**Background**

Assembly shops that fit small compression springs still pick them from trays by hand. They need a piezo vibratory bowl feeder that takes a loose heap of springs and hands them on in order. The springs are 12.7 mm across, 6.4 mm high, of 1.6 mm wire, and weigh 1.5 g.

**Goals**

- Deliver at least 100 springs a minute, lying flat and in single file.
- Hold a charge of 3 kg.
- Let a fitter reset it for a new batch with hand tools.
- Run two shifts a day, indoors, dry, at 0 to 40 °C.
- Sell as a mid-priced machine; cost matters, but less than steady feeding.

**Constraints**

- Volume: 300 a year.
- Room: a circle of 500 mm, all parts and settings included but for the supply cable, and 370 mm of height above the stand.
- Mass: at most 45 kg, so that two people can lift it.
- Stand: four M6 holes on a 350 mm circle, each up to 8 mm out of place. Little vibration may reach it.
- Receiving track: its floor can be set from 275 to 290 mm above the stand. Springs travel clockwise, seen from above. The exit must be able to face any direction.
- Supply: the customers' controllers give 0 to 250 V at 50 to 300 Hz, and at most 200 mA.
- The drive must also take existing bowls. Their skirts have a 300 mm bore, reach 4.5 mm down over the drive, and are 3 mm thick, and are held by a central M12 bolt and at the skirt's outside.
- Safety: no 12 mm finger may reach the drive's inside. Creepage from live parts to earthed metal follows IEC 60664-1, 2.5 mm at 250 V.
- Maker: a small machine and sheet-metal shop that welds by hand. It can't pole ceramics, and the volume doesn't pay for press tools.

The designer's answer:

**What the springs and the supply ask for**

A flat spring is 6.4 mm high, an upright one 12.7 mm and a stack of two 12.8 mm, so height alone can sort them. The gap between coils is 2.3 − 1.6 = 0.7 mm, less than the wire, so springs rarely hook together.

Piezo plates move only micrometres, so the machine must run at resonance. I aim for about 130 Hz with this bowl, inside the controller's range. The worst case is full voltage: an estimated ±0.2° of twist between base and bowl, with 320 N·m in the legs.

**Drive: turning micrometres into hops**

1. **Leaning legs.** The legs between base and top plate lean 15°, all the same way, so the bowl rises as it twists clockwise. At the track's 142 mm radius, 0.2° is 0.5 mm. The step between each leg's lower and upper half and the top plate's give steepen the stroke to an estimated 17.5°, so the bowl rises 98 mm × 0.0035 × tan 17.5° = 0.108 mm, and (2π × 130)² × 0.000108 m = 72 m/s², or 7 g against the base. The base swings back, so the springs feel less, but they need only a little over 1 g to hop.

2. **A stiff bender below, a soft leaf above.** Each leg carries 320 / (4 × 0.098 m) = 816 N. On a single spring the ceramics would have to bend with the whole stroke. I split the leg instead:
   - The bender core is 65 × 100 × 9.6 mm. The moment at the ceramics' lower end is 816 N × 94 mm, which gives 77 MPa in the steel and about 22 MPa in the ceramic (77 × 60/205).
   - Epoxy cured at 60 °C leaves the ceramic about 25 MPa in compression at 20 °C, so there it stays out of tension. At 40 °C only about half of that is left, so at full stroke the ceramic sees about 22 − 12.5 = 9.5 MPa of tension.
   - The leaf is 3.6 mm thick with a 26 mm waist, and takes most of the stroke.

3. **Four legs, not three.** Three would save a quarter of the ceramics, but at the same resonance and stroke raise their stress to 22 × 4/3 = 29 MPa, beyond that compression.

4. **A heavy iron base.** At 320 mm across and about 24 kg its inertia is ½ × 24 × 0.16² = 0.31 kg·m², against roughly 0.2 for bowl and top plate. The same base in aluminium would have 0.12 and swing further than the bowl. Four rubbers, 24 mm across and 13 mm high, let the machine bounce at an estimated 20 Hz, far below 130.

5. **Insulation that doesn't rely on the jacket.** A 0.2 mm glass-epoxy sheet stands 3 mm past each ceramic: 3.2 mm of creepage, or 2.8 mm with the sheet and plate each 0.2 mm off. A polyurethane jacket keeps out oil and dust.

6. **A bowl seat that turns.** The top plate has a 299.8 mm spigot, 4.5 mm high. Three clamps press the skirt on to it, so the exit can face anywhere. An M8 at 24 N·m pulls 15 kN, half of it through the lip: 3 × 7.5 kN × 0.15 × 0.15 m ≈ 500 N·m against 320. A spacer and 0.3 mm shims keep the centre bolt from drawing the floor down.

**Sorting: inside the bowl or outside**

7. **A spiral inside.** A floor with a 10° slope sends the springs to a 22 mm track that climbs 40 mm a turn for 1.6 turns. An adjustable guide pushes them about 5 mm off the wall. A second row then has its middle 24 mm out, over the edge, and falls back.

8. **Selection outside.** Selecting on the spiral would need no return pan and little more than the bowl's 310 mm. But the spiral ends at 304 mm and the receiver stops at 290 mm, so a descending run outside is needed anyway. I put the tooling there, where a fitter can reach it. The price is a pan out to 224 mm radius and a counterweight opposite.

9. **Three height gates on that run.**
   - The wiper pushes anything higher than a flat spring outward.
   - The rim beside it stands only 1 mm over the lane, so it holds flat springs and lets upright ones tip into the pan.
   - After the wiper the rim rises to 6 mm, and a top guide hangs about 0.5 mm over the springs.

10. **A way back kept clear of the heap.** The pan falls 2.7° to a window in the wall. Inside, a baffle keeps the heap off. Its gap over the lining is 7.5 mm at the tip, enough for one flat layer and too low for two, and it widens along the feed so that nothing wedges.

11. **Steps at the seams.** Springs drop about 0.6 mm at the joints from floor to spiral and from spiral to ramp, so no weld stands in their way.

**How it is made at 300 a year**

- Base in grey iron and top plate in A356: sand cast with draft and 3 mm of stock, turned, then milled on indexing fixtures for the leaning seats.
- Cores and leaves in 42CrMo4: laser cut, hardened, and ground in sets of four so that the legs match in length.
- Ceramics: pressed, fired, ground, silvered and poled by a specialist. Insulators are routed from G10.
- Bowl in 304: laser-cut sheet, rolled and TIG welded, so it needs no press tools. The floor is spun; the outer track is milled from plate. The skirt is bored and faced after welding, which would pull it out of true.
- The bowl gets 1 mm of urethane inside. The selecting faces stay bare, as do the seats under screws.
- Wiper and inner guide: 301 spring strip.
- Cover: 0.8 mm steel, rolled, drawn tight on the base by two worm clamps.
- Plates over the foot pockets: 2 mm steel, laser cut and zinc plated, each held by two M4 screws.
- Bought: class 12.9 leg and clamp bolts, other fasteners, worm clamps, cable gland, cable and plug.

**Order of assembly**

1. Fit feet, pocket plates, gland and wire stay to the base.
2. Bond insulators and ceramics to the cores, flash test at 1.5 kV, cast the jackets, solder and pot the leads, and bolt on the leaves.
3. Stand the legs on their ledges, bolt them, splice the leads and fit the earth lead.
4. Rest the top plate on the four leaves, slide in the shims and bolt.
5. Spring the cover round the legs and tighten it.
6. Weld, bore, balance and coat the bowl; set it on the plate over shims and spacer, then fit centre bolt and clamps.
7. Screw in baffle, inner guide, top guide and wiper, and set them on springs.
8. Sweep for resonance at low voltage.

**Check against the brief**

| Target | Verdict |
|---|---|
| 100 springs a minute, flat, single file | To be tested; estimate 120 |
| 3 kg charge | Floor laid out for it; about 2,000 springs, 60 % packed, lie some 37 mm deep. Feeding from a full bowl to be tested |
| Reset with hand tools | Met: wiper, guides and baffle move on screws |
| Two shifts a day | To be tested; leaf stress estimated at 255 MPa at full stroke |
| 0 to 40 °C, dry | Open: the ceramic's fatigue strength must be checked against the 9.5 MPa of tension at 40 °C; if it falls short, the epoxy must cure hotter or the stroke be limited. The rest to be tested |
| Mid-priced | Not costed |
| 500 mm circle, 370 mm high | Met: about 450 mm, cable apart, and 333 mm |
| 45 kg | Met: 40 kg by estimate, to be weighed |
| Stand holes | Met: the swinging tabs take holes 29.5 to 58.5 mm from the stud; 32 to 48 are needed |
| Little vibration to the stand | To be tested |
| Receiver at 275 to 290 mm, clockwise, any direction | Met: lane at 283 to 284 mm |
| 250 V, 50 to 300 Hz, 200 mA | 2π × 152 Hz × 8 × 86 nF × 250 V = 164 mA with a bare bowl; capacitance and resonance to be tested |
| Existing bowls | Met: 299.8 mm spigot, M12 thread, and clamp pads level with the outside of a 3 mm skirt |
| 12 mm finger | Met: the gap over the cover is 9 mm. Each of the four foot pockets in the base opens about 63 mm wide and 27 mm high under the cover's lower edge, which would let a finger into the drive, so a steel plate inside the cover closes the top of each pocket and leaves gaps of at most 3 mm |
| Creepage 2.5 mm | Met from electrode to core: 2.8 mm at worst. Not shown at the two splices, which are tied to the earthed wire stay: their insulation isn't in the model yet and must be specified |

Weak spots that remain:

- Every bowl change shifts the resonance, so the drive must be retuned.
- On an oily track at low stroke, a lone spring may wait at the inner guide. This isn't solved: a gentler nose on the guide or a least stroke must be settled before release.
- The overhung pan has its own resonance, estimated at 190 Hz, so the working frequency must stay well below that.
- This bowl suits one spring size.

design.py (build123d, millimetres) builds the pieces and their assembly, and ends with product, the parts list, where each made piece names the folder of its shop programs. Its other words: bodies: what moves as one, the first standing still; joins: how the copies of a body hold; joints: a tree, each at 0 in the pose drawn; holds_by: the pair that keeps a setting, or hand, or load; lifts_off: kept on by its weight, or free to be pulled out; flexible: thin and springy; springs: their two ends; order: each copy with the way it comes from, and how far; show: about six seconds of the product at work; comes_out: pulls right out; prop: only held or worked on; in_place: wound, tied or threaded where it sits; carries: the load of its use; yearly: how many are made in a year; spec: the ratings, loads, sizes and flows of such a product; drives: what moves each axis; tools: tool points with their payload; harnesses: wires and cables with their ends, holds and runs, cut to length. Part 1 of 3:

FILE: design.py
"""Piezo vibratory bowl feeder: 300 mm drive, clockwise bowl tooled for small compression springs."""
import math

from build123d import *


# Angles run counter-clockwise from +x, seen from above; the parts travel clockwise.
# Heights named ..._Z are taken from the floor.

# Fasteners, ISO metric coarse
PITCH = {3: 0.5, 4: 0.7, 8: 1.25, 12: 1.75}
TAP_DRILL = {3: 2.5, 4: 3.3, 8: 6.8, 12: 10.2}
CLEAR = {3: 3.4, 4: 4.5, 8: 9, 12: 13}
CAP_HEAD = {4: (7, 3), 8: (13, 6), 12: (18, 10)}  # ISO 4762: head, key
NUT = {4: (7, 3.2), 8: (13, 6.8)}  # ISO 4032: across flats, height
WASHER = {3: (3.2, 7, 0.5), 4: (4.3, 9, 0.8), 8: (8.4, 16, 1.6)}  # ISO 7089: bore, outside, thickness
LARGE_WASHER = {4: (4.3, 12, 1), 12: (13, 37, 3)}  # ISO 7093
LOCK_WASHER = {4: (4.1, 7.6, 0.9), 8: (8.1, 14.8, 2)}  # DIN 127 B: bore, outside, thickness
CSK_HEAD_D, CSK_LENGTH, CSK_CROSS = 5.6, 4, (2.8, 0.7, 1.2)  # ISO 7046, M3
BUTTON_D, BUTTON_H, BUTTON_RIM, BUTTON_TOP_D, BUTTON_DOME_R, BUTTON_KEY, BUTTON_SOCKET = 7.6, 2.2, 0.35, 3.2, 4, 2.5, 1.3  # ISO 7380, M4
LOCK_NUT_AF, LOCK_NUT_HEX, LOCK_NUT_H, LOCK_NUT_COLLAR = 5.5, 2.4, 4, (5.2, 4.4)  # ISO 10511, M3
WELD_STUD_L, WELD_STUD_FLANGE, WELD_STUD_FLANGE_T, WELD_STUD_HOLE = 12, 4.5, 1, 5  # ISO 13918 PT, M3
WELD_GAP = 0.1
LEAD_IN_EDGE = 0.2  # what a bevel leaves of a sheet's end that faces the parts
TOUCH = 0.03  # under the middle of a flat end that bears on a curved or milled face
PAST, THROUGH = 2, 15  # how far a cut runs past an edge, and each way through a curved sheet

# Sand castings
CAST_DRAFT, POCKET_DRAFT, CAST_FILLET, CAST_STOCK = 2, 5, 3, 3

# Feet
FOOT_ANGLES = (45, 135, 225, 315)
FOOT_R, FOOT_H = 135, 19
TAB_SWING = (-10, 23, -32, 6)  # each tab turns about its stud to meet the stand's holes
TAB_W, TAB_T, TAB_REACH = 25, 3, 70
TAB_SLOT_W, TAB_SLOT_FROM, TAB_SLOT_TO = 7, 26, 62  # for an M6 bolt
RUBBER_D, RUBBER_DRAFT = 24, 1
STUD_DISC_T, STUD_ROOT_R = 3, 0.4
STUD_L, STUD_THREAD, STUD_TIP = 25, 15, 0.8
RUBBER_H = FOOT_H - TAB_T - STUD_DISC_T

# Base
BASE_R, BASE_Z, BASE_H, BASE_EDGE, BASE_BEVEL = 160, 15, 45, 2, 1.5
BASE_TOP_Z = BASE_Z + BASE_H
FOOT_SEAT_D, SPOT_D, SPOT_DEPTH = 28, 20, 0.5
POCKET_FLOOR, POCKET_FROM, POCKET_CORNER = 17.5, 78, 16
NUT_SEAT_Z = BASE_Z + POCKET_FLOOR - SPOT_DEPTH
POCKET_PLATE_T, POCKET_PLATE_FROM, POCKET_PLATE_R, POCKET_TONGUE_R = 2, 61, 131, 143  # clear of the rim's fillet, and of the cover
POCKET_SCREW = (67, 95)
SPIGOT_R, SPIGOT_W, SPIGOT_H = 145, 10, 9  # centres the cover
RELIEF_W, RELIEF_DEPTH = 2, 0.5  # at the spigot's root
WELL_R, HOLLOW_R, WEB_UNDER, WEB_TOP = 45, 62, 17, 28.5  # the web that carries the cable gland
SEAT_FROM, SEAT_BACK, SEAT_CORNER, SEAT_CUTTER_R = 56, 11, 5, 10
EARTH_R, EARTH_ANGLE, EARTH_LUG_T = 152, 177, 0.8

# Legs: a stiff bender below, and above it a leaf spring that takes three quarters of the stroke. On the four the drive
# rings at about 155 Hz with a bare bowl, and at 130 Hz with this one, whose pan rings at 190 Hz
LEG_ANGLES = (8, 98, 188, 278)  # each of these radial planes passes through a leaf's waist, so that the twist doesn't shear the legs edgewise
LEG_R, LEG_LEAN, LEG_W, LEG_CORNER = 98, 15, 65, 2
LEG_FOOT_Y, LEG_FOOT_Z = -31, 61  # lower edge of the bender's seated face
CORE_L, CORE_T, REBATE = 100, 9.6, 2
LEAF_L, LEAF_T, WAIST_W, WAIST_L, WAIST_CORNER = 80, 3.6, 26, 28, 12
LAP, BOLT_SPAN = 20, 34
RETAINER_T, NUT_BAR_T, SHIM_T = 5, 10, 1
PIEZO_W, PIEZO_L, PIEZO_T, PIEZO_CORNER, PIEZO_PADS = LEG_W, 48, 0.8, 1, 5
ELECTRODE_T, ELECTRODE_TAB_W, ELECTRODE_GAP = 0.02, 4, 1.6
INSULATOR_T, INSULATOR_RIM = 0.2, 3  # 3.2 of creepage from silver to steel, where 250 V asks 2.5 with no jacket at all (IEC 60664-1)
INSULATOR_W, INSULATOR_L = PIEZO_W + 2 * INSULATOR_RIM, PIEZO_L + 2 * INSULATOR_RIM
JACKET_T, JACKET_EDGE, LEAD_WELL_D, LEAD_COLLAR_D, LEAD_COLLAR_H, LEAD_D = 2, 1.5, 12, 17, 1.5, 1.3
JACKET_W, JACKET_L = INSULATOR_W + 2 * JACKET_T, INSULATOR_L + 2 * JACKET_T
SPRING_BOLT_L, SPRING_TAP, SPRING_DRILL = 30, 22, 26
LEG_L = CORE_L + LEAF_L - LAP
LEAF_BACK, BOSS_FACE = REBATE - LEAF_T, REBATE + SHIM_T  # from the bender's seated face
JOINT_LOW, JOINT_MID, JOINT_TOP = LAP / 2, CORE_L - LAP / 2, LEG_L - LAP / 2
TWIST = 0.2  # degrees each way against the base, at 250 V and 1 % damping: the track swings 0.5 mm and throws the parts with 7 g
THROW = 17.5  # slope of the legs' stroke: their lean, steepened by the step from core to leaf and by the top plate's give
TWIST_LEAD = 2 * math.pi * LEG_R * math.tan(math.radians(THROW))

# Top plate and bowl clamps
PLATE_R, PLATE_T, PLATE_TOP_Z, PLATE_PLAY, PLATE_BEVEL = 150, 19, 225, 0.1, 0.8
PLATE_Z = PLATE_TOP_Z - PLATE_T
PLATE_RIM_W, PLATE_RIB_W, PLATE_RECESS, RECESS_CORNER = 30, 72, 9, 10
RIM_CAST_R, BOSS_R, BOSS_BACK, BOSS_TIP_Z = 149, 135, 39, 185
BOSS_POCKET_W = 88
BOWL_SEAT = 4.5  # the skirt reaches this far down over the plate
CLAMP_ANGLES = (60, 180, 300)
PAD_R, PAD_W, PAD_BLEND = 153, 38, 4
CLAMP_W, CLAMP_L, CLAMP_RELIEF, CLAMP_HEEL, CLAMP_LIP, CLAMP_EDGE = 19, 19, 1, 4, 4, 0.4
CLAMP_BORE_D, CLAMP_BORE, CLAMP_BOLT_L, CLAMP_TAP, CLAMP_DRILL = 14.5, 8.6, 25, 17, 21
CENTRE_BOLT_L, SPACER_D, SPACER_EDGE = 55, 40, 0.5
CENTRE_SHIMS, CENTRE_SHIM_T = 5, 0.3
SPACER_Z = PLATE_TOP_Z + CENTRE_SHIMS * CENTRE_SHIM_T

# Cover
COVER_T, COVER_H = 0.8, 137
COVER_GRIP = 0.4  # rolled this much tighter than the spigot
COVER_R = SPIGOT_R - COVER_GRIP + COVER_T
SEAM_ANGLE, SEAM_GAP = 346.5, 2.2  # degrees
BAND_ZS, BAND_W, BAND_T, BAND_SPAN = (71, 176), 13, 0.6, 31
BAND_LIFT, STRAP_FROM, BAND_TAIL = -3, 1.8, 12.5  # degrees: the slotted band leaves the cover, meets the housing's strap, and ends
BAND_SLOTS, BAND_SLOT_FROM, BAND_SLOT_STEP, BAND_SLOT_W, BAND_SLOT_H, BAND_SLOT_BOW = 15, -3.8, 1.05, 1.3, 5.7, 0.4
WORM_ANGLE, WORM_D, WORM_L, WORM_WALL, WORM_PLAY, WORM_TIP_D, WORM_TIP_L = 6.4, 9, 19, 1, 0.05, 5, 2.5
WORM_COLLAR, WORM_HEAD_AF, WORM_HEAD_L, WORM_SLOT_W = 2, 8, 6, 1.2
HOUSING_W, HOUSING_H, HOUSING_TAB_W, HOUSING_TAB_SPAN = 18, 4.5, 5, 11
WORM_R = COVER_R + 2 * BAND_T + WORM_D / 2
STRIP_FROM, STRIP_TO, STRIP_T, STRIP_GAP = -4, 6, 5, 2.5
STRIP_Z = BAND_ZS[0] + BAND_W / 2 + STRIP_GAP
STRIP_H = BAND_ZS[1] - BAND_ZS[0] - BAND_W - 2 * STRIP_GAP
TONGUE_KNEE, TONGUE_BEND = -1, 6  # degrees
TONGUE_H, TONGUE_BEND_R, TONGUE_SLIT = 10, 0.5, 0.8
FINGER_Y, FINGER_H, FINGER_ROOT, FINGER_TIP, FINGER_RISE, FINGER_SLOPE = 3.5, 4.5, 2.5, 13.5, 2, 60
LABEL_ANGLE, LABEL_SPAN, LABEL_Z, LABEL_H, LABEL_T = 257, 17, 81, 24, 0.3

# Bowl: its pieces are drawn about the bowl's axis
SHEET_T, RIB_T = 2, 3
PAINT_T, LINING_T = 0.06, 1  # on the welded bowl, over the sizes as drawn
COAT_T = PAINT_T + LINING_T
MASK_MARGIN = 1  # paint and lining stop this far from what is screwed to the bowl's wall and floor
SKIRT_Z, SKIRT_T, SKIRT_TOP_Z = PLATE_TOP_Z - BOWL_SEAT, 3, 237
SKIRT_STOCK, SKIRT_BORE_H, SKIRT_DIP, SKIRT_DIP_SPAN = 1, 5.5, 1, 7
BOWL_IN = PLATE_R + SKIRT_T
BOWL_R = BOWL_IN + SHEET_T
WALL_Z, RIM_Z = 235, 333
NOTCH_TOP_ANGLE, NOTCH_ANGLE, NOTCH_Z, NOTCH_CORNER = -3, 6, 308, 8
WINDOW_FROM, WINDOW_TO, WINDOW_PLAY, WINDOW_TOP_Z = 279, 312, 0.2, 273  # the way back from the pan
FLOOR_SLOPE, FLOOR_FLAT_R = 10, 40
FLOOR_EDGE_R = BOWL_IN - WELD_GAP - SHEET_T * math.sin(math.radians(FLOOR_SLOPE))
FLOOR_RISE = (FLOOR_EDGE_R - FLOOR_FLAT_R) * math.tan(math.radians(FLOOR_SLOPE))
CROWN_Z = SKIRT_TOP_Z + FLOOR_RISE
LEDGE_W, SPIRAL_PITCH, SPIRAL_BANK, SPIRAL_SWEEP = 22, 40, 10, 579
SEAM_DROP = 0.6  # the parts step down about this far at each seam of the track, so that no weld stands in their way
SPIRAL_R, SPIRAL_TOP_Z = 142, 303.6  # middle of the strip, at its upper end
FLARE_FROM, FLARE_TO, FLARE_SWING, FLARE_Z, FLARE_FALL = 90, 29, 16, 299, 0.9  # the wall's top band, swung outward
FLARE_SEAM, FLARE_RELIEF = 0.05, 2.8  # degrees
SPIRAL_FOOT, SPIRAL_CLIP = FLARE_FROM + SPIRAL_SWEEP - 360, 2  # the angle of its lower end, whose inner corner is clipped
FLOOR_NOTCH_R, FLOOR_NOTCH_TO, FLOOR_NOTCH_SPAN = BOWL_IN - LEDGE_W - WELD_GAP, SPIRAL_FOOT + math.degrees(WELD_GAP / SPIRAL_R), 26
FLOOR_NOTCH_CORNER, FLOOR_JIG_D, FLOOR_JIG_SPAN = 2.5, 5.5, 30
RAMP_ANGLE, RAMP_BANK, RAMP_CROWN_R, RAMP_APEX_Z, RAMP_MID_R = 65, 9, 900, 326.5 - SEAM_DROP, 145
LIP_START_R, LIP_END_R, LIP_R, LIP_H, LIP_TIP_H, LIP_NOSE = 131.5, 169, 132, 4, 0.5, 12
WEIGHT_FROM, WEIGHT_TO, WEIGHT_T, WEIGHT_H, WEIGHT_Z, WEIGHT_EDGE = 131, 194, 25, 35, 258.5, 1.5
INNER_FROM, INNER_TO, INNER_NOSE, INNER_STEP, INNER_CORNER = 87.5, 189, 179, 120, 12
INNER_H, INNER_TIP_H, INNER_TAIL_H, INNER_STEP_H, INNER_STEP_SLANT, INNER_OFFSET, INNER_LIFT = 22.5, 4, 8.5, 9.5, 7, 5.3, 2.5
INNER_BEVEL = 16
INNER_SCREWS = ((177, 312), (181, 301))  # angle, height
PUSH_ANGLE, PUSH_Z, PUSH_L, PULL_ANGLE, PULL_Z = 113, 320.5, 25, 110.5, 316.5

# Baffle: screwed to two lugs under the spiral's upper turn, once the bowl is welded, dressed and lined
BAFFLE_R, BAFFLE_FROM, BAFFLE_TO = 131.5, 240, 314
BAFFLE_IN, BAFFLE_SPAN = BAFFLE_R - SHEET_T, BAFFLE_TO - BAFFLE_FROM
GATE_TIP, GATE_HEEL, GATE_OPENS = 7.5, 9.5, 1  # clear over the lining at the nose's tip and heel, and what the slit gains along the track
BAFFLE_TRAVEL, BAFFLE_PLAY, BAFFLE_SLOT_W = 2, 0.3, 5  # its setting each way, and its least room to the lining of roof and wall
BAFFLE_SLOT_L = 4 + 2 * BAFFLE_TRAVEL
LUG_W, LUG_H, LUG_T, LUG_CORNER, LUG_SCREW_DROP = 12, 18, 4, 5, 12
LUG_ANGLE, LUG_ON_NOSE = 262, 35  # one on each side of the window and of the spiral's seam to the floor

# Return pan: its floor is highest at the rim, at PAN_HIGH_ANGLE, and falls toward the window
PAN_R, PAN_Z, PAN_TOP_Z, PAN_FALL, PAN_HIGH_ANGLE = 224, 258, 295.5, 2.7, -11
PAN_IN = PAN_R - SHEET_T
PAN_FRONT_ANGLE, PAN_FRONT_ROOT, PAN_BACK_ANGLE, PAN_BACK_ROOT = -57, WINDOW_FROM + 0.4, 36, 42
PAN_FRONT_FLAT, PAN_FRONT_SLOPE, PAN_FRONT_LOW_Z = 17, 9, 283

# Chute: a trough that leans outward, with the fence as its outer side
CHUTE_ANGLE, CHUTE_Z, CHUTE_BANK = 12, 292.5, 15
FENCE_R, FENCE_HALF, FENCE_CORNER = 190.5, 56, 2.5
FENCE_START_H, FENCE_HIGH, FENCE_LOW, FENCE_END_H, FENCE_TOE = 19, 21, 16, 12.5, 3.5
FENCE_STEP_TOP, FENCE_STEP_FOOT, FENCE_KNEE = 4, 1, -22  # along the chord, from its middle
INNER_FENCE_FROM, INNER_FENCE_TO, INNER_FENCE_H, INNER_FENCE_CORNER = -5.5, 4.5, 17, 1.5
RAMP_GUSSET_Z, RAMP_GUSSET_R, EAR_R, EAR_Z, EAR_TOP_Z, EAR_CORNER = 284, 191, 198, 313, 330, 2

# Outer track: an arc, then straight to the exit; it falls toward the exit
TRACK_Z, TRACK_FALL, TRACK_T = 282.3, 1.5, 8
TRACK_R, TRACK_FROM, TRACK_TO, EXIT_L = 175, 5, -90, 67
TRACK_OUT, INNER_FENCE_R = TRACK_R + LEDGE_W, TRACK_R - SHEET_T
TRACK_LAND, LANE_W, LANE_STEP, LANE_LOW, LANE_BANK = 3, 14, 1, 2, 10
LANE_FLAT = 3.5  # level beside the step, where the ball mill can't reach
TRACK_RIM_FROM, TRACK_RIM_H, TRACK_RIM_CORNER, TRACK_RIM_BEVEL = -55, 8, 1.5, 18
EXIT_GUSSET_ANGLE, EXIT_GUSSET_H, EXIT_GUSSET_CORNER = 268, 25, 11
GUSSET_ANGLES, GUSSET_H, GUSSET_CORNER = (332, 4.5), 13, 6  # the parts in the pan pass under them
DECK_WALL_ANGLE, DECK_TRACK_ANGLE, DECK_END, DECK_FALL, DECK_Z, DECK_BOW = 295.5, 302, 62, 4, 288.5, 2

# Top guide, on three posts that lean outward
POST_ANGLES, POST_EXIT_X = (301, 277.5), -44
POST_W, POST_H, POST_LEAN, POST_LEAN_ANGLE, POST_SCREW_H, POST_CORNER = 13, 28.5, 7, 278, 23, 1.5
BRACKET_TOP, BRACKET_BEND_R, BRACKET_SLOT_UNDER = 33, 2, 3.5
GUIDE_R, GUIDE_W, GUIDE_H, GUIDE_FROM, GUIDE_LIFT, GUIDE_LEAD_R, GUIDE_LEAD = 186, 2, 4, -54, 10.9, 40, 22
GUIDE_TIP_H, GUIDE_BEVEL = 0.8, 10  # the nose's underside rises at this angle
TOOL_SCREW_L = 8

# Wiper, on two round posts
WIPER_ANGLE, WIPER_R, WIPER_Z, WIPER_H = 338.7, 173, 299, 21
WIPER_ROOT_L, WIPER_BLADE_L, WIPER_BEND, WIPER_TIP_H, WIPER_SHOULDER, WIPER_CORNER, WIPER_EDGE = 35, 55, 15, 11.5, 1, 3, 1
WIPER_SCREW_SPAN, WIPER_SCREW_H, WIPER_SLOT_OVER, WIPER_BEND_R = 15, 9, 3, 8
WIPER_POST_D, WIPER_POST_L, WIPER_POST_EDGE, WIPER_POST_TAP, WIPER_POST_DRILL = 10, WIPER_R - BOWL_R, 0.3, 7, 10
WIPER_YS = (-WIPER_SCREW_SPAN / 2, WIPER_SCREW_SPAN / 2)

# The parts that it feeds
PART_D, PART_H, PART_WIRE, PART_PITCH, PART_GROUND = 12.7, 6.4, 1.6, 2.3, 0.6
PART_OFF_RIM, PART_OFF_MIDDLE = 1, 2.5  # where they lie across the lane and the spiral
PARTS_ON_SPIRAL = (121, 167, 297, 474)
PARTS_ON_ARC = (285, 341)
PARTS_AT_EXIT = (-29, -3.5)
PART_ON_RAMP, PART_ON_DECK = (175, 47), (163, 258)

# Cable and plug
CABLE_D = 6
CLIP_W, CLIP_T, CLIP_BEND, CLIP_HOLE, CLIP_REACH, CLIP_END, CLIP_GAP = 10, 1.2, 1, 4.4, 11, 16, 0.2
CLIP_R, CLIP_ANGLE = 76, 58  # under the base
GLAND_D, GLAND_PITCH, GLAND_THREAD, GLAND_AF, GLAND_H = 12, 1.5, 8, 15, 21  # M12 x 1.5, EN 60423
GLAND_HEX, GLAND_GAP, GLAND_NECK_D, GLAND_NECK, GLAND_DOME, GLAND_BORE, GLAND_SEAL_D = 5, 1, 12.4, 14, 3, 7.8, 9.8
GLAND_Z = BASE_Z + WEB_TOP - SPOT_DEPTH
STAY_ANGLE, STAY_R, STAY_T, STAY_BEND_R, STAY_H, STAY_W, STAY_CORNER = 213, 11, 3, 3, 90, 12, 2
STAY_FOOT_R, STAY_FOOT_W, STAY_KNEE, STAY_NECK, STAY_SCREW_R, STAY_SCREW_SPAN = 37, 24, 20, 43, 29, 11
STAY_TIES, STAY_NOTCH_W, STAY_NOTCH = (49, 67, 85), 4, 1.5
STRIP_AT, LIVE_AT, RETURN_AT, STAR_AT = 37, 58, 76, 93  # up from the web: bared cores, splices, breakout
BUNDLE_R, SLEEVE_OFF, SLEEVE_UP, LEADS_OFF, LEADS_ASIDE = STAY_R - 3, 2.2, 18, 1.2, 29  # where the wires lie on stay and jackets
SMALL_SCREW_L, SMALL_TAP, SMALL_DRILL = 10, 11, 14
PLUG_AT, PLUG_ANGLE = (256, -12), -43
PLUG_L, PLUG_W, PLUG_H, PLUG_NOSE, PLUG_PITCH, PLUG_CORNER = 18, 12, 15, 11, 6.2, 1.5
POLE_W, POLE_BORE, LATCH_W, LATCH_T, LATCH_L, LATCH_HOOK = 5.8, 3, 7, 1.6, 8, 1.2
COIL_AT, COIL_R, COIL_ANGLE, COIL_TURNS, COIL_PITCH = (184, 49), 28, 34, 3, 6.3
TIE_W, TIE_T, TIE_HEAD, TIE_HEAD_H = 2.5, 1, 4.6, 3.6
COIL_Z, COIL_H = TIE_T + CABLE_D / 2, COIL_TURNS * COIL_PITCH
BOOT_BORE, BOOT_WALL, BOOT_LAP, BOOT_TAPER, BOOT_BEND_R, BOOT_BEND = 6.4, 1.5, 12, 16, 130, 15

LOW = (Align.CENTER, Align.CENTER, Align.MIN)
HIGH = (Align.CENTER, Align.CENTER, Align.MAX)


def sin(angle):
    return math.sin(math.radians(angle))


def cos(angle):
    return math.cos(math.radians(angle))


def tan(angle):
    return math.tan(math.radians(angle))


def polar(radius, angle):
    return (radius * cos(angle), radius * sin(angle))


def facing(angle, radius=0, z=0):
    """The upright plane that looks outward at that angle: x counter-clockwise, y up."""
    return Plane(origin=(*polar(radius, angle), z), x_dir=polar(1, angle + 90), z_dir=polar(1, angle))


def radial(angle):
    """The plane through the axis at that angle: x outward, y up, z clockwise."""
    return Plane(origin=(0, 0, 0), x_dir=polar(1, angle), z_dir=polar(1, angle - 90))


def sector(inner, outer, start, end):
    """Part of a ring, counter-clockwise from start to end."""
    with BuildSketch() as sketch:
        with BuildLine():
            CenterArc((0, 0), outer, start, end - start)
            Line(polar(outer, end), polar(inner, end))
            CenterArc((0, 0), inner, end, start - end)
            Line(polar(inner, start), polar(outer, start))
        make_face()
    return sketch.sketch


def rolled(inner, thickness, start, end, height):
    """A strip rolled about the axis, standing on z = 0."""
    with BuildPart() as strip:
        extrude(sector(inner, inner + thickness, start, end), amount=height, dir=(0, 0, 1))
    return strip.part


def upright(start, end, z):
    """The place of a plate that stands between two points of the plan: x from start to end, y up from the height z."""
    along = Vector(end) - Vector(start)
    return Plane(origin=(*start, z), x_dir=along, z_dir=along.cross(Vector(0, 0, 1))).location


def lead_in(inner, angle, length, z, edge):
    """The place of a bevel inside a rolled sheet whose end, at that angle, faces the parts: x runs along it from the edge, y up from the height z, z away from the metal."""
    return upright(polar(inner + SHEET_T - edge, angle), polar(inner, angle - math.degrees(length / inner)), z)


def bevelled(strip, place, length, height):
    with BuildPart() as piece:
        add(strip)
        with Locations(place * Pos(-PAST, 0)):
            Box(length + 2 * PAST, height, 2 * SHEET_T, align=Align.MIN, mode=Mode.SUBTRACT)
    return piece.part


def spot(place, x=0, y=0, z=0):
    return [round(v, 3) for v in (place * Pos(x, y, z)).position]


def way(place, x=0, y=0, z=0):
    return [round(v, 6) for v in (place * Pos(x, y, z)).position - place.position]


# A leg's frame: x outward, y up the leg, z out of the bender's upper face, the seat at z = 0
LEG = Pos(LEG_R, LEG_FOOT_Y, LEG_FOOT_Z) * Rot(90 - LEG_LEAN, 0, 0)
LEGS = [Rot(0, 0, angle) * LEG for angle in LEG_ANGLES]
SEAT_TOP_Z = LEG_FOOT_Z + LAP * cos(LEG_LEAN)  # the seats end level with their retainers
BOLT_XS = (-BOLT_SPAN / 2, BOLT_SPAN / 2)
FLIP = Rot(0, 180, 0)
FEET = [Rot(0, 0, angle) * Pos(FOOT_R, 0, 0) for angle in FOOT_ANGLES]
POCKETS = [Pos(0, 0, BASE_TOP_Z) * Rot(0, 0, angle - FOOT_ANGLES[0]) for angle in FOOT_ANGLES]
POCKET_HOLES = [Pos(*POCKET_SCREW), Pos(*POCKET_SCREW[::-1])]
TABS = [foot * Rot(0, 0, swing) for foot, swing in zip(FEET, TAB_SWING)]
CLIP = Rot(0, 0, CLIP_ANGLE) * Pos(CLIP_R, 0, BASE_Z) * Rot(0, 0, -90) * FLIP
GLAND = Pos(0, 0, GLAND_Z)
STAY = Pos(0, 0, BASE_Z + WEB_TOP) * Rot(0, 0, STAY_ANGLE)
STAY_HOLES = [Pos(STAY_SCREW_R, side * STAY_SCREW_SPAN / 2) for side in (-1, 1)]
EARTH = Pos(*polar(EARTH_R, EARTH_ANGLE), BASE_TOP_Z)
SEAM = Rot(0, 0, SEAM_ANGLE)
TONGUE_ENDS = [polar(COVER_R - COVER_T, angle) for angle in (TONGUE_KNEE, TONGUE_KNEE + TONGUE_BEND)]
TONGUE_L = math.dist(*TONGUE_ENDS)
FLARE_CENTRE = Vector(polar(BOWL_R, FLARE_FROM)) - Vector(polar(BOWL_R, FLARE_FROM + FLARE_SWING))
RAMP = Pos(FLARE_CENTRE.X, FLARE_CENTRE.Y, RAMP_APEX_Z) * Rot(0, 0, RAMP_ANGLE) * Rot(0, RAMP_BANK, 0) * Pos(0, 0, -RAMP_CROWN_R)
TRACK = Pos(0, 0, TRACK_Z) * Rot(0, -TRACK_FALL, 0)
WIPER = Rot(0, 0, WIPER_ANGLE) * Pos(WIPER_R, 0, WIPER_Z)
PLUG = Pos(*PLUG_AT, PLUG_H / 2 + BOOT_WALL) * Rot(0, 0, PLUG_ANGLE)
BOOT_END = PLUG * Pos(-BOOT_TAPER, BOOT_BEND_R, 0) * Rot(0, 0, -BOOT_BEND) * Pos(0, -BOOT_BEND_R, 0)
TIE = Pos(*COIL_AT) * Rot(0, 0, COIL_ANGLE) * Pos(COIL_R, 0, COIL_Z)
CHUTE = Rot(0, 0, CHUTE_ANGLE) * Pos(FENCE_R, 0, CHUTE_Z) * Rot(0, CHUTE_BANK, 0) * Pos(-FENCE_R, 0, 0)
DECK = Pos(0, 0, DECK_Z) * Rot(0, -DECK_FALL, 0)
PAN = Rot(0, 0, PAN_HIGH_ANGLE) * Pos(PAN_IN, 0, PAN_Z) * Rot(0, -PAN_FALL, 0) * Pos(-PAN_IN, 0, 0) * Rot(0, 0, -PAN_HIGH_ANGLE)
PAN_FRONT = (polar(BOWL_IN, PAN_FRONT_ROOT), polar(PAN_R, PAN_FRONT_ANGLE))  # the ends of its inner face
PAN_BACK = (polar(PAN_R, PAN_BACK_ANGLE), polar(BOWL_R, PAN_BACK_ROOT))


# ---------------------------------------------------------------- base and feet


def leg_y(z, offset):
    """Where the plane that lies offset over the first leg's seat passes the height z."""
    return LEG_FOOT_Y + (z - LEG_FOOT_Z) * tan(LEG_LEAN) - offset / cos(LEG_LEAN)


def off_axis(point):
    return math.hypot(point.X, point.Y)


def level(part, z):
    """The edges of a part that lie flat at the height z."""
    return part.edges().filter_by(Plane.XY).filter_by_position(Axis.Z, z - 0.01, z + 0.01)


def spring_block(low, high, reach, height):
    """A radial rib on z = 0, from y = low to high and out to the radius reach; its flanks lean like the legs."""
    with BuildPart() as block:
        with BuildSketch():
            with Locations((SEAT_FROM, low)):
                Rectangle(2 * reach, high - low, align=Align.MIN)
        extrude(amount=height, taper=LEG_LEAN)
        Cone(reach, reach - height * tan(CAST_DRAFT), height, rotation=(0, 0, 180), align=LOW, mode=Mode.INTERSECT)
        fillet(block.edges().filter_by(Plane.XY, reverse=True), SEAT_CORNER)
    return block.part


def foot_pocket():
    """The room for a foot's nut, open upward and outward."""
    with BuildPart() as pocket:
        with BuildSketch(Plane.XY.offset(POCKET_FLOOR)):
            with Locations((POCKET_FROM, POCKET_FROM)):
                RectangleRounded(BASE_R, BASE_R, POCKET_CORNER, align=Align.MIN)
        extrude(amount=2 * BASE_H)
        draft(pocket.faces().filter_by(Plane.XY, reverse=True), Plane.XY.offset(POCKET_FLOOR), -POCKET_DRAFT)
        fillet(level(pocket, POCKET_FLOOR), CAST_FILLET)
    return pocket.part


def base_casting():
    """The base as it leaves the sand, with stock on underside, outside, ledge and seats."""
    lean, steep = tan(CAST_DRAFT), tan(POCKET_DRAFT)
    outside, ledge, rim_out, rim_in, rim_top = BASE_R + CAST_STOCK, BASE_H + CAST_STOCK, SPIGOT_R + 2 * CAST_STOCK, SPIGOT_R - SPIGOT_W, BASE_H + SPIGOT_H
    seat_h = SEAT_TOP_Z + CAST_STOCK - BASE_TOP_Z
    seat, pocket = spring_block(leg_y(BASE_TOP_Z, CAST_STOCK), SEAT_BACK, 1.2 * BASE_R, seat_h), foot_pocket()
    with BuildPart() as casting:
        # deck, rim and the web between hollow and well
        with BuildSketch(Plane.XZ) as section:
            Polygon((0, WEB_UNDER), (HOLLOW_R - WEB_UNDER * steep, WEB_UNDER), (HOLLOW_R + CAST_STOCK * steep, -CAST_STOCK), (2 * BASE_R, -CAST_STOCK),
                    (2 * BASE_R, rim_top), (rim_in + SPIGOT_H * steep, rim_top), (rim_in, BASE_H), (WELL_R, BASE_H),
                    (WELL_R - (BASE_H - WEB_TOP) * steep, WEB_TOP), (0, WEB_TOP), align=None)
            fillet(section.vertices().filter_by(lambda v: 0 < v.X < HOLLOW_R), CAST_FILLET)
        revolve(axis=Axis.Z)
        # sloping seats for the benders
        with Locations(*[Pos(0, 0, BASE_H) * Rot(0, 0, angle) for angle in LEG_ANGLES]):
            add(seat)
        corners = casting.edges().filter_by(Plane.XY, reverse=True).filter_by(GeomType.LINE, reverse=True)
        fillet(corners.filter_by(lambda edge: rim_in < off_axis(edge @ 0.5) < SPIGOT_R), SEAT_CORNER)
        fillet(level(casting, BASE_H).filter_by(lambda edge: off_axis(edge @ 0.5) > WELL_R + CAST_FILLET), CAST_FILLET)
        # the outside, drafted both ways from the parting
        with BuildSketch(Plane.XZ) as skin:
            Polygon((outside, -CAST_STOCK), (2 * BASE_R, -CAST_STOCK), (2 * BASE_R, 2 * BASE_H), (rim_out - (2 * BASE_H - ledge) * lean, 2 * BASE_H),
                    (rim_out, ledge), (outside, ledge), (outside + (ledge - WEB_UNDER) * lean, WEB_UNDER), align=None)
            fillet(skin.vertices().filter_by_position(Axis.Y, BASE_H, rim_top), CAST_FILLET)
        revolve(axis=Axis.Z, mode=Mode.SUBTRACT)
        with PolarLocations(0, len(FOOT_ANGLES)):
            add(pocket, mode=Mode.SUBTRACT)
        # stock for the spot faces
        with Locations((0, 0, WEB_TOP), *[foot * Pos(0, 0, POCKET_FLOOR) for foot in FEET]):
            Cone(SPOT_D / 2 - SPOT_DEPTH, SPOT_D / 2 - 2 * SPOT_DEPTH, CAST_STOCK - SPOT_DEPTH, align=LOW)
    return casting.part


def make_base():
    """Reaction mass of grey iron, standing on z = 0."""
    own = Pos(0, 0, -BASE_Z)
    casting = base_casting()
    with BuildPart() as base:
        # turned: underside, outside, and the ledge and spigot for the cover
        with BuildSketch(Plane.XZ) as section:
            Polygon((0, 0), (BASE_R, 0), (BASE_R, BASE_H), (SPIGOT_R, BASE_H), (SPIGOT_R, SEAT_TOP_Z - BASE_Z), (0, SEAT_TOP_Z - BASE_Z), align=None)
            fillet(section.vertices().sort_by_distance((BASE_R, BASE_H))[0], BASE_EDGE)
            chamfer([section.vertices().sort_by_distance(corner)[0] for corner in ((BASE_R, 0), (SPIGOT_R, SEAT_TOP_Z))], BASE_BEVEL)
            with Locations((SPIGOT_R, BASE_H)):
                Rectangle(RELIEF_DEPTH, RELIEF_W, align=(Align.MAX, Align.MIN), mode=Mode.SUBTRACT)
        revolve(axis=Axis.Z)
        add(casting, mode=Mode.INTERSECT)
        # the seats are milled right across and out through the rim; each has a ledge that its bender stands on, and two M8
        with Locations(*[own * leg for leg in LEGS]):
            Box(2 * (LEG_R - WELL_R), 2 * LAP, 3 * LAP, align=(Align.CENTER, Align.MIN, Align.MIN), mode=Mode.SUBTRACT)
        with Locations(*[own * leg * Pos(x, JOINT_LOW, 0) for leg in LEGS for x in BOLT_XS]):
            Cylinder(8 / 2, SPRING_TAP, align=HIGH, mode=Mode.SUBTRACT)
            Cylinder(TAP_DRILL[8] / 2, SPRING_DRILL, align=HIGH, mode=Mode.SUBTRACT)
        # holes for the feet and the cable gland, with their spot faces
        with Locations(*FEET):
            Cylinder(CLEAR[8] / 2, POCKET_FLOOR, align=LOW, mode=Mode.SUBTRACT)
            Cylinder(FOOT_SEAT_D / 2, FOOT_H - BASE_Z, align=LOW, mode=Mode.SUBTRACT)
        Cylinder(GLAND_D / 2, WEB_TOP, align=LOW, mode=Mode.SUBTRACT)
        with Locations(own * GLAND, *[own * foot * Pos(0, 0, NUT_SEAT_Z) for foot in FEET]):
            Cylinder(SPOT_D / 2, CAST_STOCK, align=LOW, mode=Mode.SUBTRACT)
        # M4 for the earth lead, the cable clip and the pocket plates
        with Locations(own * EARTH, own * CLIP * Pos(CLIP_REACH, 0, 0), *[own * pocket * place for pocket in POCKETS for place in POCKET_HOLES]):
            Cylinder(4 / 2, SMALL_TAP, align=HIGH, mode=Mode.SUBTRACT)
            Cylinder(TAP_DRILL[4] / 2, SMALL_DRILL, align=HIGH, mode=Mode.SUBTRACT)
        # M4 through the web for the wire stay
        with Locations(*[own * STAY * place for place in STAY_HOLES]):
            Cylinder(4 / 2, WEB_TOP, align=HIGH, mode=Mode.SUBTRACT)
    return base.part


def stay_outline(start):
    """The wire stay seen from the gland, x upward from start, with a pair of notches for each cable tie."""
    side = ((start, STAY_FOOT_W / 2), (STAY_KNEE, STAY_FOOT_W / 2), (STAY_NECK, STAY_W / 2), (STAY_H, STAY_W / 2))
    with BuildSketch() as outline:
        Polygon(*[(x, -y) for x, y in side], *side[::-1], align=None)
        fillet(outline.vertices().group_by(Axis.X)[-1], STAY_CORNER)
        with Locations(*[(x, y) for x in STAY_TIES for y in (-STAY_W / 2, STAY_W / 2)]):
            RectangleRounded(STAY_NOTCH_W, 2 * STAY_NOTCH, STAY_CORNER / 2, mode=Mode.SUBTRACT)
    return outline.sketch


def make_wire_stay():
    """An angle beside the gland, to which the cores, both splices and the benders' leads are tied"""
    outline = Plane(origin=(0, 0, 0), x_dir=(0, 0, 1), z_dir=(1, 0, 0)) * stay_outline(0)
    heel, crook = (STAY_R, 0), (STAY_R + STAY_T, STAY_T)
    with BuildPart() as stay:
        with BuildSketch(Plane.XZ) as section:
            Polygon(heel, (STAY_FOOT_R, 0), (STAY_FOOT_R, STAY_T), crook, (STAY_R + STAY_T, STAY_H), (STAY_R, STAY_H), align=None)
            fillet(section.vertices().sort_by_distance(crook)[0], STAY_BEND_R)
            fillet(section.vertices().sort_by_distance(heel)[0], STAY_BEND_R + STAY_T)
        extrude(amount=STAY_FOOT_W, both=True)
        extrude(outline, amount=STAY_FOOT_R, mode=Mode.INTERSECT)
        with Locations(*STAY_HOLES):
            Hole(CLEAR[4] / 2)
    return stay.part


def make_pocket_plate():
    """Keeps fingers out of the drive: it lies on the deck over a foot's pocket, and its tongue fills the gap that the pocket leaves in the rim."""
    with BuildPart() as plate:
        for start, reach in ((POCKET_PLATE_FROM, POCKET_PLATE_R), (POCKET_FROM, POCKET_TONGUE_R)):
            with BuildSketch():
                with Locations((start, start)):
                    Rectangle(BASE_R, BASE_R, align=Align.MIN)
                Circle(reach, mode=Mode.INTERSECT)
            extrude(amount=POCKET_PLATE_T)
        with Locations(*POCKET_HOLES):
            Hole(CLEAR[4] / 2)
    return plate.part


def make_foot_tab():
    with BuildPart() as tab:
        with BuildSketch():
            with Locations(((TAB_REACH - TAB_W / 2) / 2, 0)):
                SlotOverall(TAB_REACH + TAB_W / 2, TAB_W)
            with Locations(((TAB_SLOT_FROM + TAB_SLOT_TO) / 2, 0)):
                SlotOverall(TAB_SLOT_TO - TAB_SLOT_FROM, TAB_SLOT_W, mode=Mode.SUBTRACT)
        extrude(amount=TAB_T)
    return tab.part


def make_foot_rubber():
    """The isolator, bonded between tab and stud; on the four the machine bounces at about 20 Hz, far under its working frequency."""
    with BuildPart() as rubber:
        Cone(RUBBER_D / 2 + RUBBER_H * tan(RUBBER_DRAFT), RUBBER_D / 2, RUBBER_H, align=LOW)
    return rubber.part


def make_foot_stud():
    """The disc's upper face, which carries the base, lies on z = 0."""
    with BuildPart() as stud:
        Cylinder(RUBBER_D / 2, STUD_DISC_T, align=HIGH)
        Cylinder(8 / 2, STUD_L, align=LOW)
        chamfer(stud.edges().sort_by(Axis.Z)[-1], STUD_TIP)
        fillet(level(stud, 0).sort_by(SortBy.RADIUS)[0], STUD_ROOT_R)
    return stud.part


# ---------------------------------------------------------------- legs


def bolted_plate(length, thickness, rows, hole):
    """A plate as wide as a leg, from y = 0 up, with a pair of holes in each row."""
    with BuildPart() as plate:
        with BuildSketch():
            RectangleRounded(LEG_W, length, LEG_CORNER, align=(Align.CENTER, Align.MIN))
            with Locations(*[(x, y) for x in BOLT_XS for y in rows]):
                Circle(hole / 2, mode=Mode.SUBTRACT)
        extrude(amount=thickness)
    return plate.part


def make_bender_core():
    """The leaf stands in a rebate at its top, which sets the leg's length and keeps it straight."""
    with BuildPart() as core:
        add(bolted_plate(CORE_L, CORE_T, (JOINT_LOW, JOINT_MID), CLEAR[8]))
        with Locations((0, CORE_L - LAP)):
            Box(LEG_W, LAP, REBATE, align=(Align.CENTER, Align.MIN, Align.MIN), mode=Mode.SUBTRACT)
    return core.part


def piezo_blank():
    with BuildPart() as plate:
        Box(PIEZO_W, PIEZO_L, PIEZO_T, align=LOW)
        chamfer(plate.edges().filter_by(Axis.Z), PIEZO_CORNER)
    return plate.part


def make_piezo_plate():
    """Silvered on both faces. The back electrode wraps round the upper edge and runs down the front as a tab,
    which a bare gap parts from the front electrode. The tab marks the face that is poled positive"""
    with BuildPart() as plate:
        add(piezo_blank())
        with BuildSketch(Plane.XY.offset(PIEZO_T)):
            tip = (0, (ELECTRODE_GAP + ELECTRODE_TAB_W) / 2)
            SlotCenterPoint((0, PIEZO_L / 2), tip, ELECTRODE_TAB_W + 2 * ELECTRODE_GAP)
            SlotCenterPoint((0, PIEZO_L / 2), tip, ELECTRODE_TAB_W, mode=Mode.SUBTRACT)
        extrude(amount=-ELECTRODE_T, mode=Mode.SUBTRACT)
    return plate.part


def make_piezo_insulator():
    """Glass epoxy, bonded between a plate's live back electrode and the earthed core, with a wide rim all round the plate"""
    with BuildPart() as insulator:
        with BuildSketch():
            RectangleRounded(INSULATOR_W, INSULATOR_L, LEG_CORNER)
        extrude(amount=INSULATOR_T)
    return insulator.part


def bender_layers():
    """Core, front insulator and front plate, about the bender's middle."""
    return [Pos(0, -CORE_L / 2, -CORE_T / 2) * make_bender_core(), Pos(0, 0, CORE_T / 2) * make_piezo_insulator(),
            Pos(0, 0, CORE_T / 2 + INSULATOR_T) * piezo_blank()]


def lead_well():
    """The room over a piezo plate's solder pads."""
    depth = JACKET_T + LEAD_COLLAR_H
    with BuildPart() as well:
        Cone(LEAD_WELL_D / 2, LEAD_WELL_D / 2 + depth * tan(POCKET_DRAFT), depth, align=LOW)
    return well.part


def make_bender_jacket():
    """Soft resin cast round core and ceramics, which insulates them and keeps out oil and dust; drawn about the bender's middle."""
    ceramic, well, layers = CORE_T / 2 + INSULATOR_T + PIEZO_T, lead_well(), bender_layers()
    with BuildPart() as jacket:
        with BuildSketch():
            RectangleRounded(JACKET_W, JACKET_L, LEG_CORNER)
        extrude(amount=ceramic + JACKET_T, taper=CAST_DRAFT)
        fillet(level(jacket, ceramic + JACKET_T), JACKET_EDGE)
        with Locations((0, 0, ceramic + JACKET_T)):
            Cone(LEAD_COLLAR_D / 2 + LEAD_COLLAR_H, LEAD_COLLAR_D / 2, LEAD_COLLAR_H, align=LOW)
        add([Pos(0, 0, ceramic) * well, *layers], mode=Mode.SUBTRACT)
        mirror(about=Plane.XY)
    return jacket.part


def make_lead_seal():
    """Resin that fills the well round the two soldered leads."""
    well = lead_well()
    with BuildPart() as seal:
        add(well)
        with GridLocations(0, PIEZO_PADS, 1, 2):
            Hole(LEAD_D / 2)
    return seal.part


def make_leaf_spring():
    """Thin and deeply waisted, so that it takes the stroke, the twist and the edgewise bending, and spares ceramics and bolts."""
    with BuildPart() as leaf:
        add(bolted_plate(LEAF_L, LEAF_T, (LAP / 2, LEAF_L - LAP / 2), CLEAR[8]))
        with BuildSketch():
            with Locations((-LEG_W / 2, LEAF_L / 2), (LEG_W / 2, LEAF_L / 2)):
                RectangleRounded(LEG_W - WAIST_W, WAIST_L, WAIST_CORNER)
        extrude(amount=LEAF_T, mode=Mode.SUBTRACT)
    return leaf.part


def make_retainer():
    return bolted_plate(LAP, RETAINER_T, (LAP / 2,), CLEAR[8])


def make_threaded_retainer():
    return bolted_plate(LAP, NUT_BAR_T, (LAP / 2,), 8)


def make_shim():
    return bolted_plate(LAP, SHIM_T, (LAP / 2,), CLEAR[8])


# ---------------------------------------------------------------- top plate


def top_plate_casting():
    """The top plate as it leaves the sand, with stock on top face, spigot, pads and bosses."""
    rim, shoulder, top = PLATE_R - PLATE_PLAY, PLATE_T - BOWL_SEAT, PLATE_T + CAST_STOCK
    boss = spring_block(-leg_y(PLATE_Z, BOSS_FACE - CAST_STOCK), BOSS_BACK, BOSS_R + CAST_STOCK, PLATE_Z - BOSS_TIP_Z + CAST_STOCK)
    with BuildPart() as casting:
        # a disc with the pads that carry the bowl's skirt and the clamps
        with BuildSketch() as plan:
            Circle(RIM_CAST_R)
            with PolarLocations(PAD_R + CAST_STOCK, len(CLAMP_ANGLES), CLAMP_ANGLES[0]):
                Rectangle(PLATE_RIM_W, PAD_W, align=(Align.MAX, Align.CENTER))
            fillet(plan.vertices().filter_by(lambda v: off_axis(v) < PLATE_R and abs(v.Y) > 1), PAD_BLEND)
        extrude(amount=top)
        draft(casting.faces().filter_by(Plane.XY, reverse=True), Plane.XY.offset(shoulder), -CAST_DRAFT)
        with BuildSketch(Plane.XZ):
            Polygon((0, shoulder - CAST_STOCK), (rim - CAST_STOCK, shoulder - CAST_STOCK), (rim + CAST_STOCK, shoulder + CAST_STOCK),
                    (rim + CAST_STOCK + BOWL_SEAT * tan(CAST_DRAFT), top), (0, top), align=None)
        revolve(axis=Axis.Z)
        # recesses between ribs and rim
        with BuildSketch() as recesses:
            Circle(PLATE_R - PLATE_RIM_W)
            Rectangle(2 * PLATE_R, PLATE_RIB_W, mode=Mode.SUBTRACT)
            Rectangle(PLATE_RIB_W, 2 * PLATE_R, mode=Mode.SUBTRACT)
            fillet(recesses.vertices(), RECESS_CORNER)
        extrude(amount=PLATE_RECESS, taper=POCKET_DRAFT, mode=Mode.SUBTRACT)
        # bosses for the leaf springs
        with Locations(*[Rot(180, 0, -angle) for angle in LEG_ANGLES]):
            add(boss)
        fillet(level(casting, PLATE_RECESS) + level(casting, 0).filter_by(lambda edge: off_axis(edge @ 0) < BOSS_R + 2 * CAST_STOCK), CAST_FILLET)
    return casting.part

def make_top_plate():
    """Cast aluminium; the underside of its rim lies on z = 0."""
    rim, shoulder, tip = PLATE_R - PLATE_PLAY, PLATE_T - BOWL_SEAT, BOSS_TIP_Z - PLATE_Z
    faces = [Pos(0, 0, -PLATE_Z) * leg * Pos(0, 0, BOSS_FACE) for leg in LEGS]
    casting = top_plate_casting()
    with BuildPart() as plate:
        # turned: top face, the spigot for the skirt, and the bosses' tips and ends
        with BuildSketch(Plane.XZ) as section:
            Polygon((0, tip), (BOSS_R, tip), (BOSS_R, -CAST_FILLET), (2 * PLATE_R, -CAST_FILLET), (2 * PLATE_R, shoulder), (rim, shoulder),
                    (rim, PLATE_T), (0, PLATE_T), align=None)
            chamfer(section.vertices().sort_by_distance((rim, PLATE_T))[0], PLATE_BEVEL)
        revolve(axis=Axis.Z)
        add(casting, mode=Mode.INTERSECT)
        # milled pockets for the leaf springs, each with a ledge that rests on its leaf, and two M8
        with BuildSketch(*[face * Pos(0, LEG_L, 0) for face in faces]):
            RectangleRounded(BOSS_POCKET_W, 3 * LAP, SEAT_CUTTER_R, align=(Align.CENTER, Align.MAX))
        extrude(amount=-3 * LAP, mode=Mode.SUBTRACT)
        with Locations(*[face * Pos(x, JOINT_TOP, 0) for face in faces for x in BOLT_XS]):
            Cylinder(8 / 2, SPRING_TAP, align=LOW, mode=Mode.SUBTRACT)
            Cylinder(TAP_DRILL[8] / 2, SPRING_DRILL, align=LOW, mode=Mode.SUBTRACT)
        # three milled pads with M8 for the clamps, M12 in the centre
        with Locations(*[facing(angle, PAD_R, PLATE_T / 2) for angle in CLAMP_ANGLES]):
            Box(2 * PAD_W, 2 * PLATE_T, 2 * CAST_STOCK, align=LOW, mode=Mode.SUBTRACT)
            Cylinder(8 / 2, CLAMP_TAP, align=HIGH, mode=Mode.SUBTRACT)
            Cylinder(TAP_DRILL[8] / 2, CLAMP_DRILL, align=HIGH, mode=Mode.SUBTRACT)
        with Locations((0, 0, PLATE_T)):
            CounterSinkHole(12 / 2, CLEAR[12] / 2, counter_sink_angle=90)
    return plate.part


def make_bowl_clamp():
    """Its heel bears on the pad and its lip on the skirt; z is the bolt's axis, y is up."""
    with BuildPart() as clamp:
        Box(CLAMP_W, PLATE_T, CLAMP_L, align=LOW)
        chamfer(clamp.edges().group_by(Axis.Z)[-1], CLAMP_EDGE)
        with Locations((0, CLAMP_HEEL - PLATE_T / 2)):
            Box(CLAMP_W, PLATE_T - CLAMP_HEEL - CLAMP_LIP, CLAMP_RELIEF, align=(Align.CENTER, Align.MIN, Align.MIN), mode=Mode.SUBTRACT)
        with Locations((0, 0, CLAMP_L)):
            CounterBoreHole(CLEAR[8] / 2, CLAMP_BORE_D / 2, CLAMP_BORE)
    return clamp.part


def make_centre_spacer():
    """Keeps the centre bolt from drawing the floor down."""
    with BuildPart() as spacer:
        Cylinder(SPACER_D / 2, CROWN_Z - SPACER_Z, align=LOW)
        Hole(CLEAR[12] / 2)
        chamfer(spacer.edges().filter_by(GeomType.CIRCLE), SPACER_EDGE)
    return spacer.part


def make_centre_shim():
    """With the skirt on its pads, as many go under the spacer as that bowl's crown leaves room for, from none to ten"""
    with BuildPart() as shim:
        Cylinder(SPACER_D / 2, CENTRE_SHIM_T, align=LOW)
        Hole(CLEAR[12] / 2)
    return shim.part


# ---------------------------------------------------------------- cover, with its seam on +x


def make_cover():
    """A springy band: it is opened to pass round the legs, then drawn tight on the base's rim."""
    return rolled(SPIGOT_R - COVER_GRIP, COVER_T, SEAM_GAP / 2, 360 - SEAM_GAP / 2, COVER_H)


def bent_strip(*corners):
    """The section of a strip of the cover's sheet, bent at the corners of its middle line."""
    with BuildSketch(Plane.XZ) as section:
        with BuildLine():
            FilletPolyline(*corners, radius=TONGUE_BEND_R + COVER_T / 2)
        trace(line_width=COVER_T)
    return section.sketch


def make_seam_tongue():
    """A fork, welded behind one end of the cover. The other end slides between its prongs and its raised finger, which keep it in line."""
    middle, tail = -COVER_T / 2, Vector(polar(TONGUE_L, 180 + TONGUE_BEND))
    ankle = FINGER_ROOT + (TONGUE_BEND_R + COVER_T / 2) * tan(FINGER_SLOPE / 2)
    plate = bent_strip(tail + Vector(0, middle), (0, middle), (TONGUE_L, middle))
    finger = bent_strip((FINGER_ROOT / 2, middle), (ankle, middle), (ankle + FINGER_RISE / tan(FINGER_SLOPE), middle + FINGER_RISE),
                        (FINGER_TIP, middle + FINGER_RISE))
    with BuildPart() as tongue:
        extrude(plate, amount=TONGUE_H, dir=(0, 1, 0))
        with Locations((FINGER_ROOT - TONGUE_SLIT, FINGER_Y + FINGER_H / 2)):
            Box(TONGUE_L, FINGER_H + 2 * TONGUE_SLIT, 2 * PAST, align=(Align.MIN, Align.CENTER, Align.CENTER), mode=Mode.SUBTRACT)
        extrude(Pos(0, FINGER_Y) * finger, amount=FINGER_H, dir=(0, 1, 0))
    return tongue.part


def make_seam_strip():
    """Shuts the seam; it is glued to one end of the cover, and the other slides under it."""
    return rolled(COVER_R, STRIP_T, STRIP_FROM, STRIP_TO, STRIP_H)


def make_rating_plate():
    return rolled(COVER_R, LABEL_T, -LABEL_SPAN, LABEL_SPAN, LABEL_H)


WORM = Rot(0, 0, WORM_ANGLE) * Pos(WORM_R, 0, 0) * Rot(-90, 0, 0)


def make_worm_clamp_band():
    """Welded to one end of the cover; its slotted tail crosses the seam and runs under the worm."""
    with BuildPart() as band:
        with BuildSketch():
            add(sector(COVER_R, COVER_R + BAND_T, -BAND_SPAN, BAND_LIFT))
            Polygon(polar(COVER_R, BAND_LIFT), polar(COVER_R + BAND_T, BAND_LIFT), polar(COVER_R + 2 * BAND_T, STRAP_FROM),
                    polar(COVER_R + BAND_T, STRAP_FROM), align=None)
            add(sector(COVER_R + BAND_T, COVER_R + 2 * BAND_T, STRAP_FROM, BAND_TAIL))
        extrude(amount=BAND_W / 2, both=True)
        with BuildSketch(*[facing(BAND_SLOT_FROM + k * BAND_SLOT_STEP, COVER_R) for k in range(BAND_SLOTS)]):
            with BuildLine(mode=Mode.PRIVATE):
                bow = SagittaArc((0, -BAND_SLOT_H / 2), (0, BAND_SLOT_H / 2), BAND_SLOT_BOW)
            SlotArc(bow, BAND_SLOT_W)
        extrude(amount=3 * BAND_T, both=True, mode=Mode.SUBTRACT)
    return band.part


def make_worm_clamp_strap():
    """Welded to the cover's other end."""
    with BuildPart() as strap:
        extrude(sector(COVER_R, COVER_R + BAND_T, STRAP_FROM, BAND_SPAN), amount=BAND_W / 2, both=True)
    return strap.part


def make_worm_clamp_housing():
    """Crimped on the strap by four folded tabs."""
    with BuildPart() as housing:
        with Locations(facing(WORM_ANGLE, COVER_R)):
            Box(WORM_L, HOUSING_W, HOUSING_H, align=LOW)
            fillet(housing.edges().filter_by(Plane.XY).group_by(SortBy.LENGTH)[-1], WORM_WALL)
            with GridLocations(HOUSING_TAB_SPAN, 0, 2, 1):
                Box(HOUSING_TAB_W, HOUSING_W - 2 * WORM_WALL, HOUSING_H + WORM_WALL, align=LOW)
        with Locations(WORM):
            Cylinder(WORM_D / 2 + WORM_WALL, WORM_L)
            Cylinder(WORM_D / 2, WORM_L, mode=Mode.SUBTRACT)
        extrude(sector(SPIGOT_R, COVER_R + 2 * BAND_T + WORM_WALL / 2, 0, BAND_TAIL), amount=BAND_W / 2, both=True, mode=Mode.SUBTRACT)
    return housing.part


def make_worm_clamp_screw():
    top = WORM_L / 2 + WORM_COLLAR + WORM_HEAD_L
    head = hexagon(WORM_HEAD_AF, WORM_L / 2, top)
    with BuildPart() as screw:
        Cylinder(WORM_D / 2 - WORM_PLAY, WORM_L)
        Cylinder(WORM_TIP_D / 2, WORM_L / 2 + WORM_TIP_L, align=HIGH)
        with Locations((0, 0, WORM_L / 2)):
            Cylinder(WORM_D / 2 + WORM_WALL / 4, WORM_COLLAR, align=LOW)
        add(head)
        with Locations((0, 0, top)):
            Box(2 * WORM_HEAD_AF, WORM_SLOT_W, WORM_COLLAR, align=HIGH, mode=Mode.SUBTRACT)
    return screw.part


# ---------------------------------------------------------------- bowl


def spiral_z(angle):
    """Height of the middle of the spiral strip; the angle counts on past 360 down the turns."""
    return SPIRAL_TOP_Z - (angle - FLARE_FROM) * SPIRAL_PITCH / 360
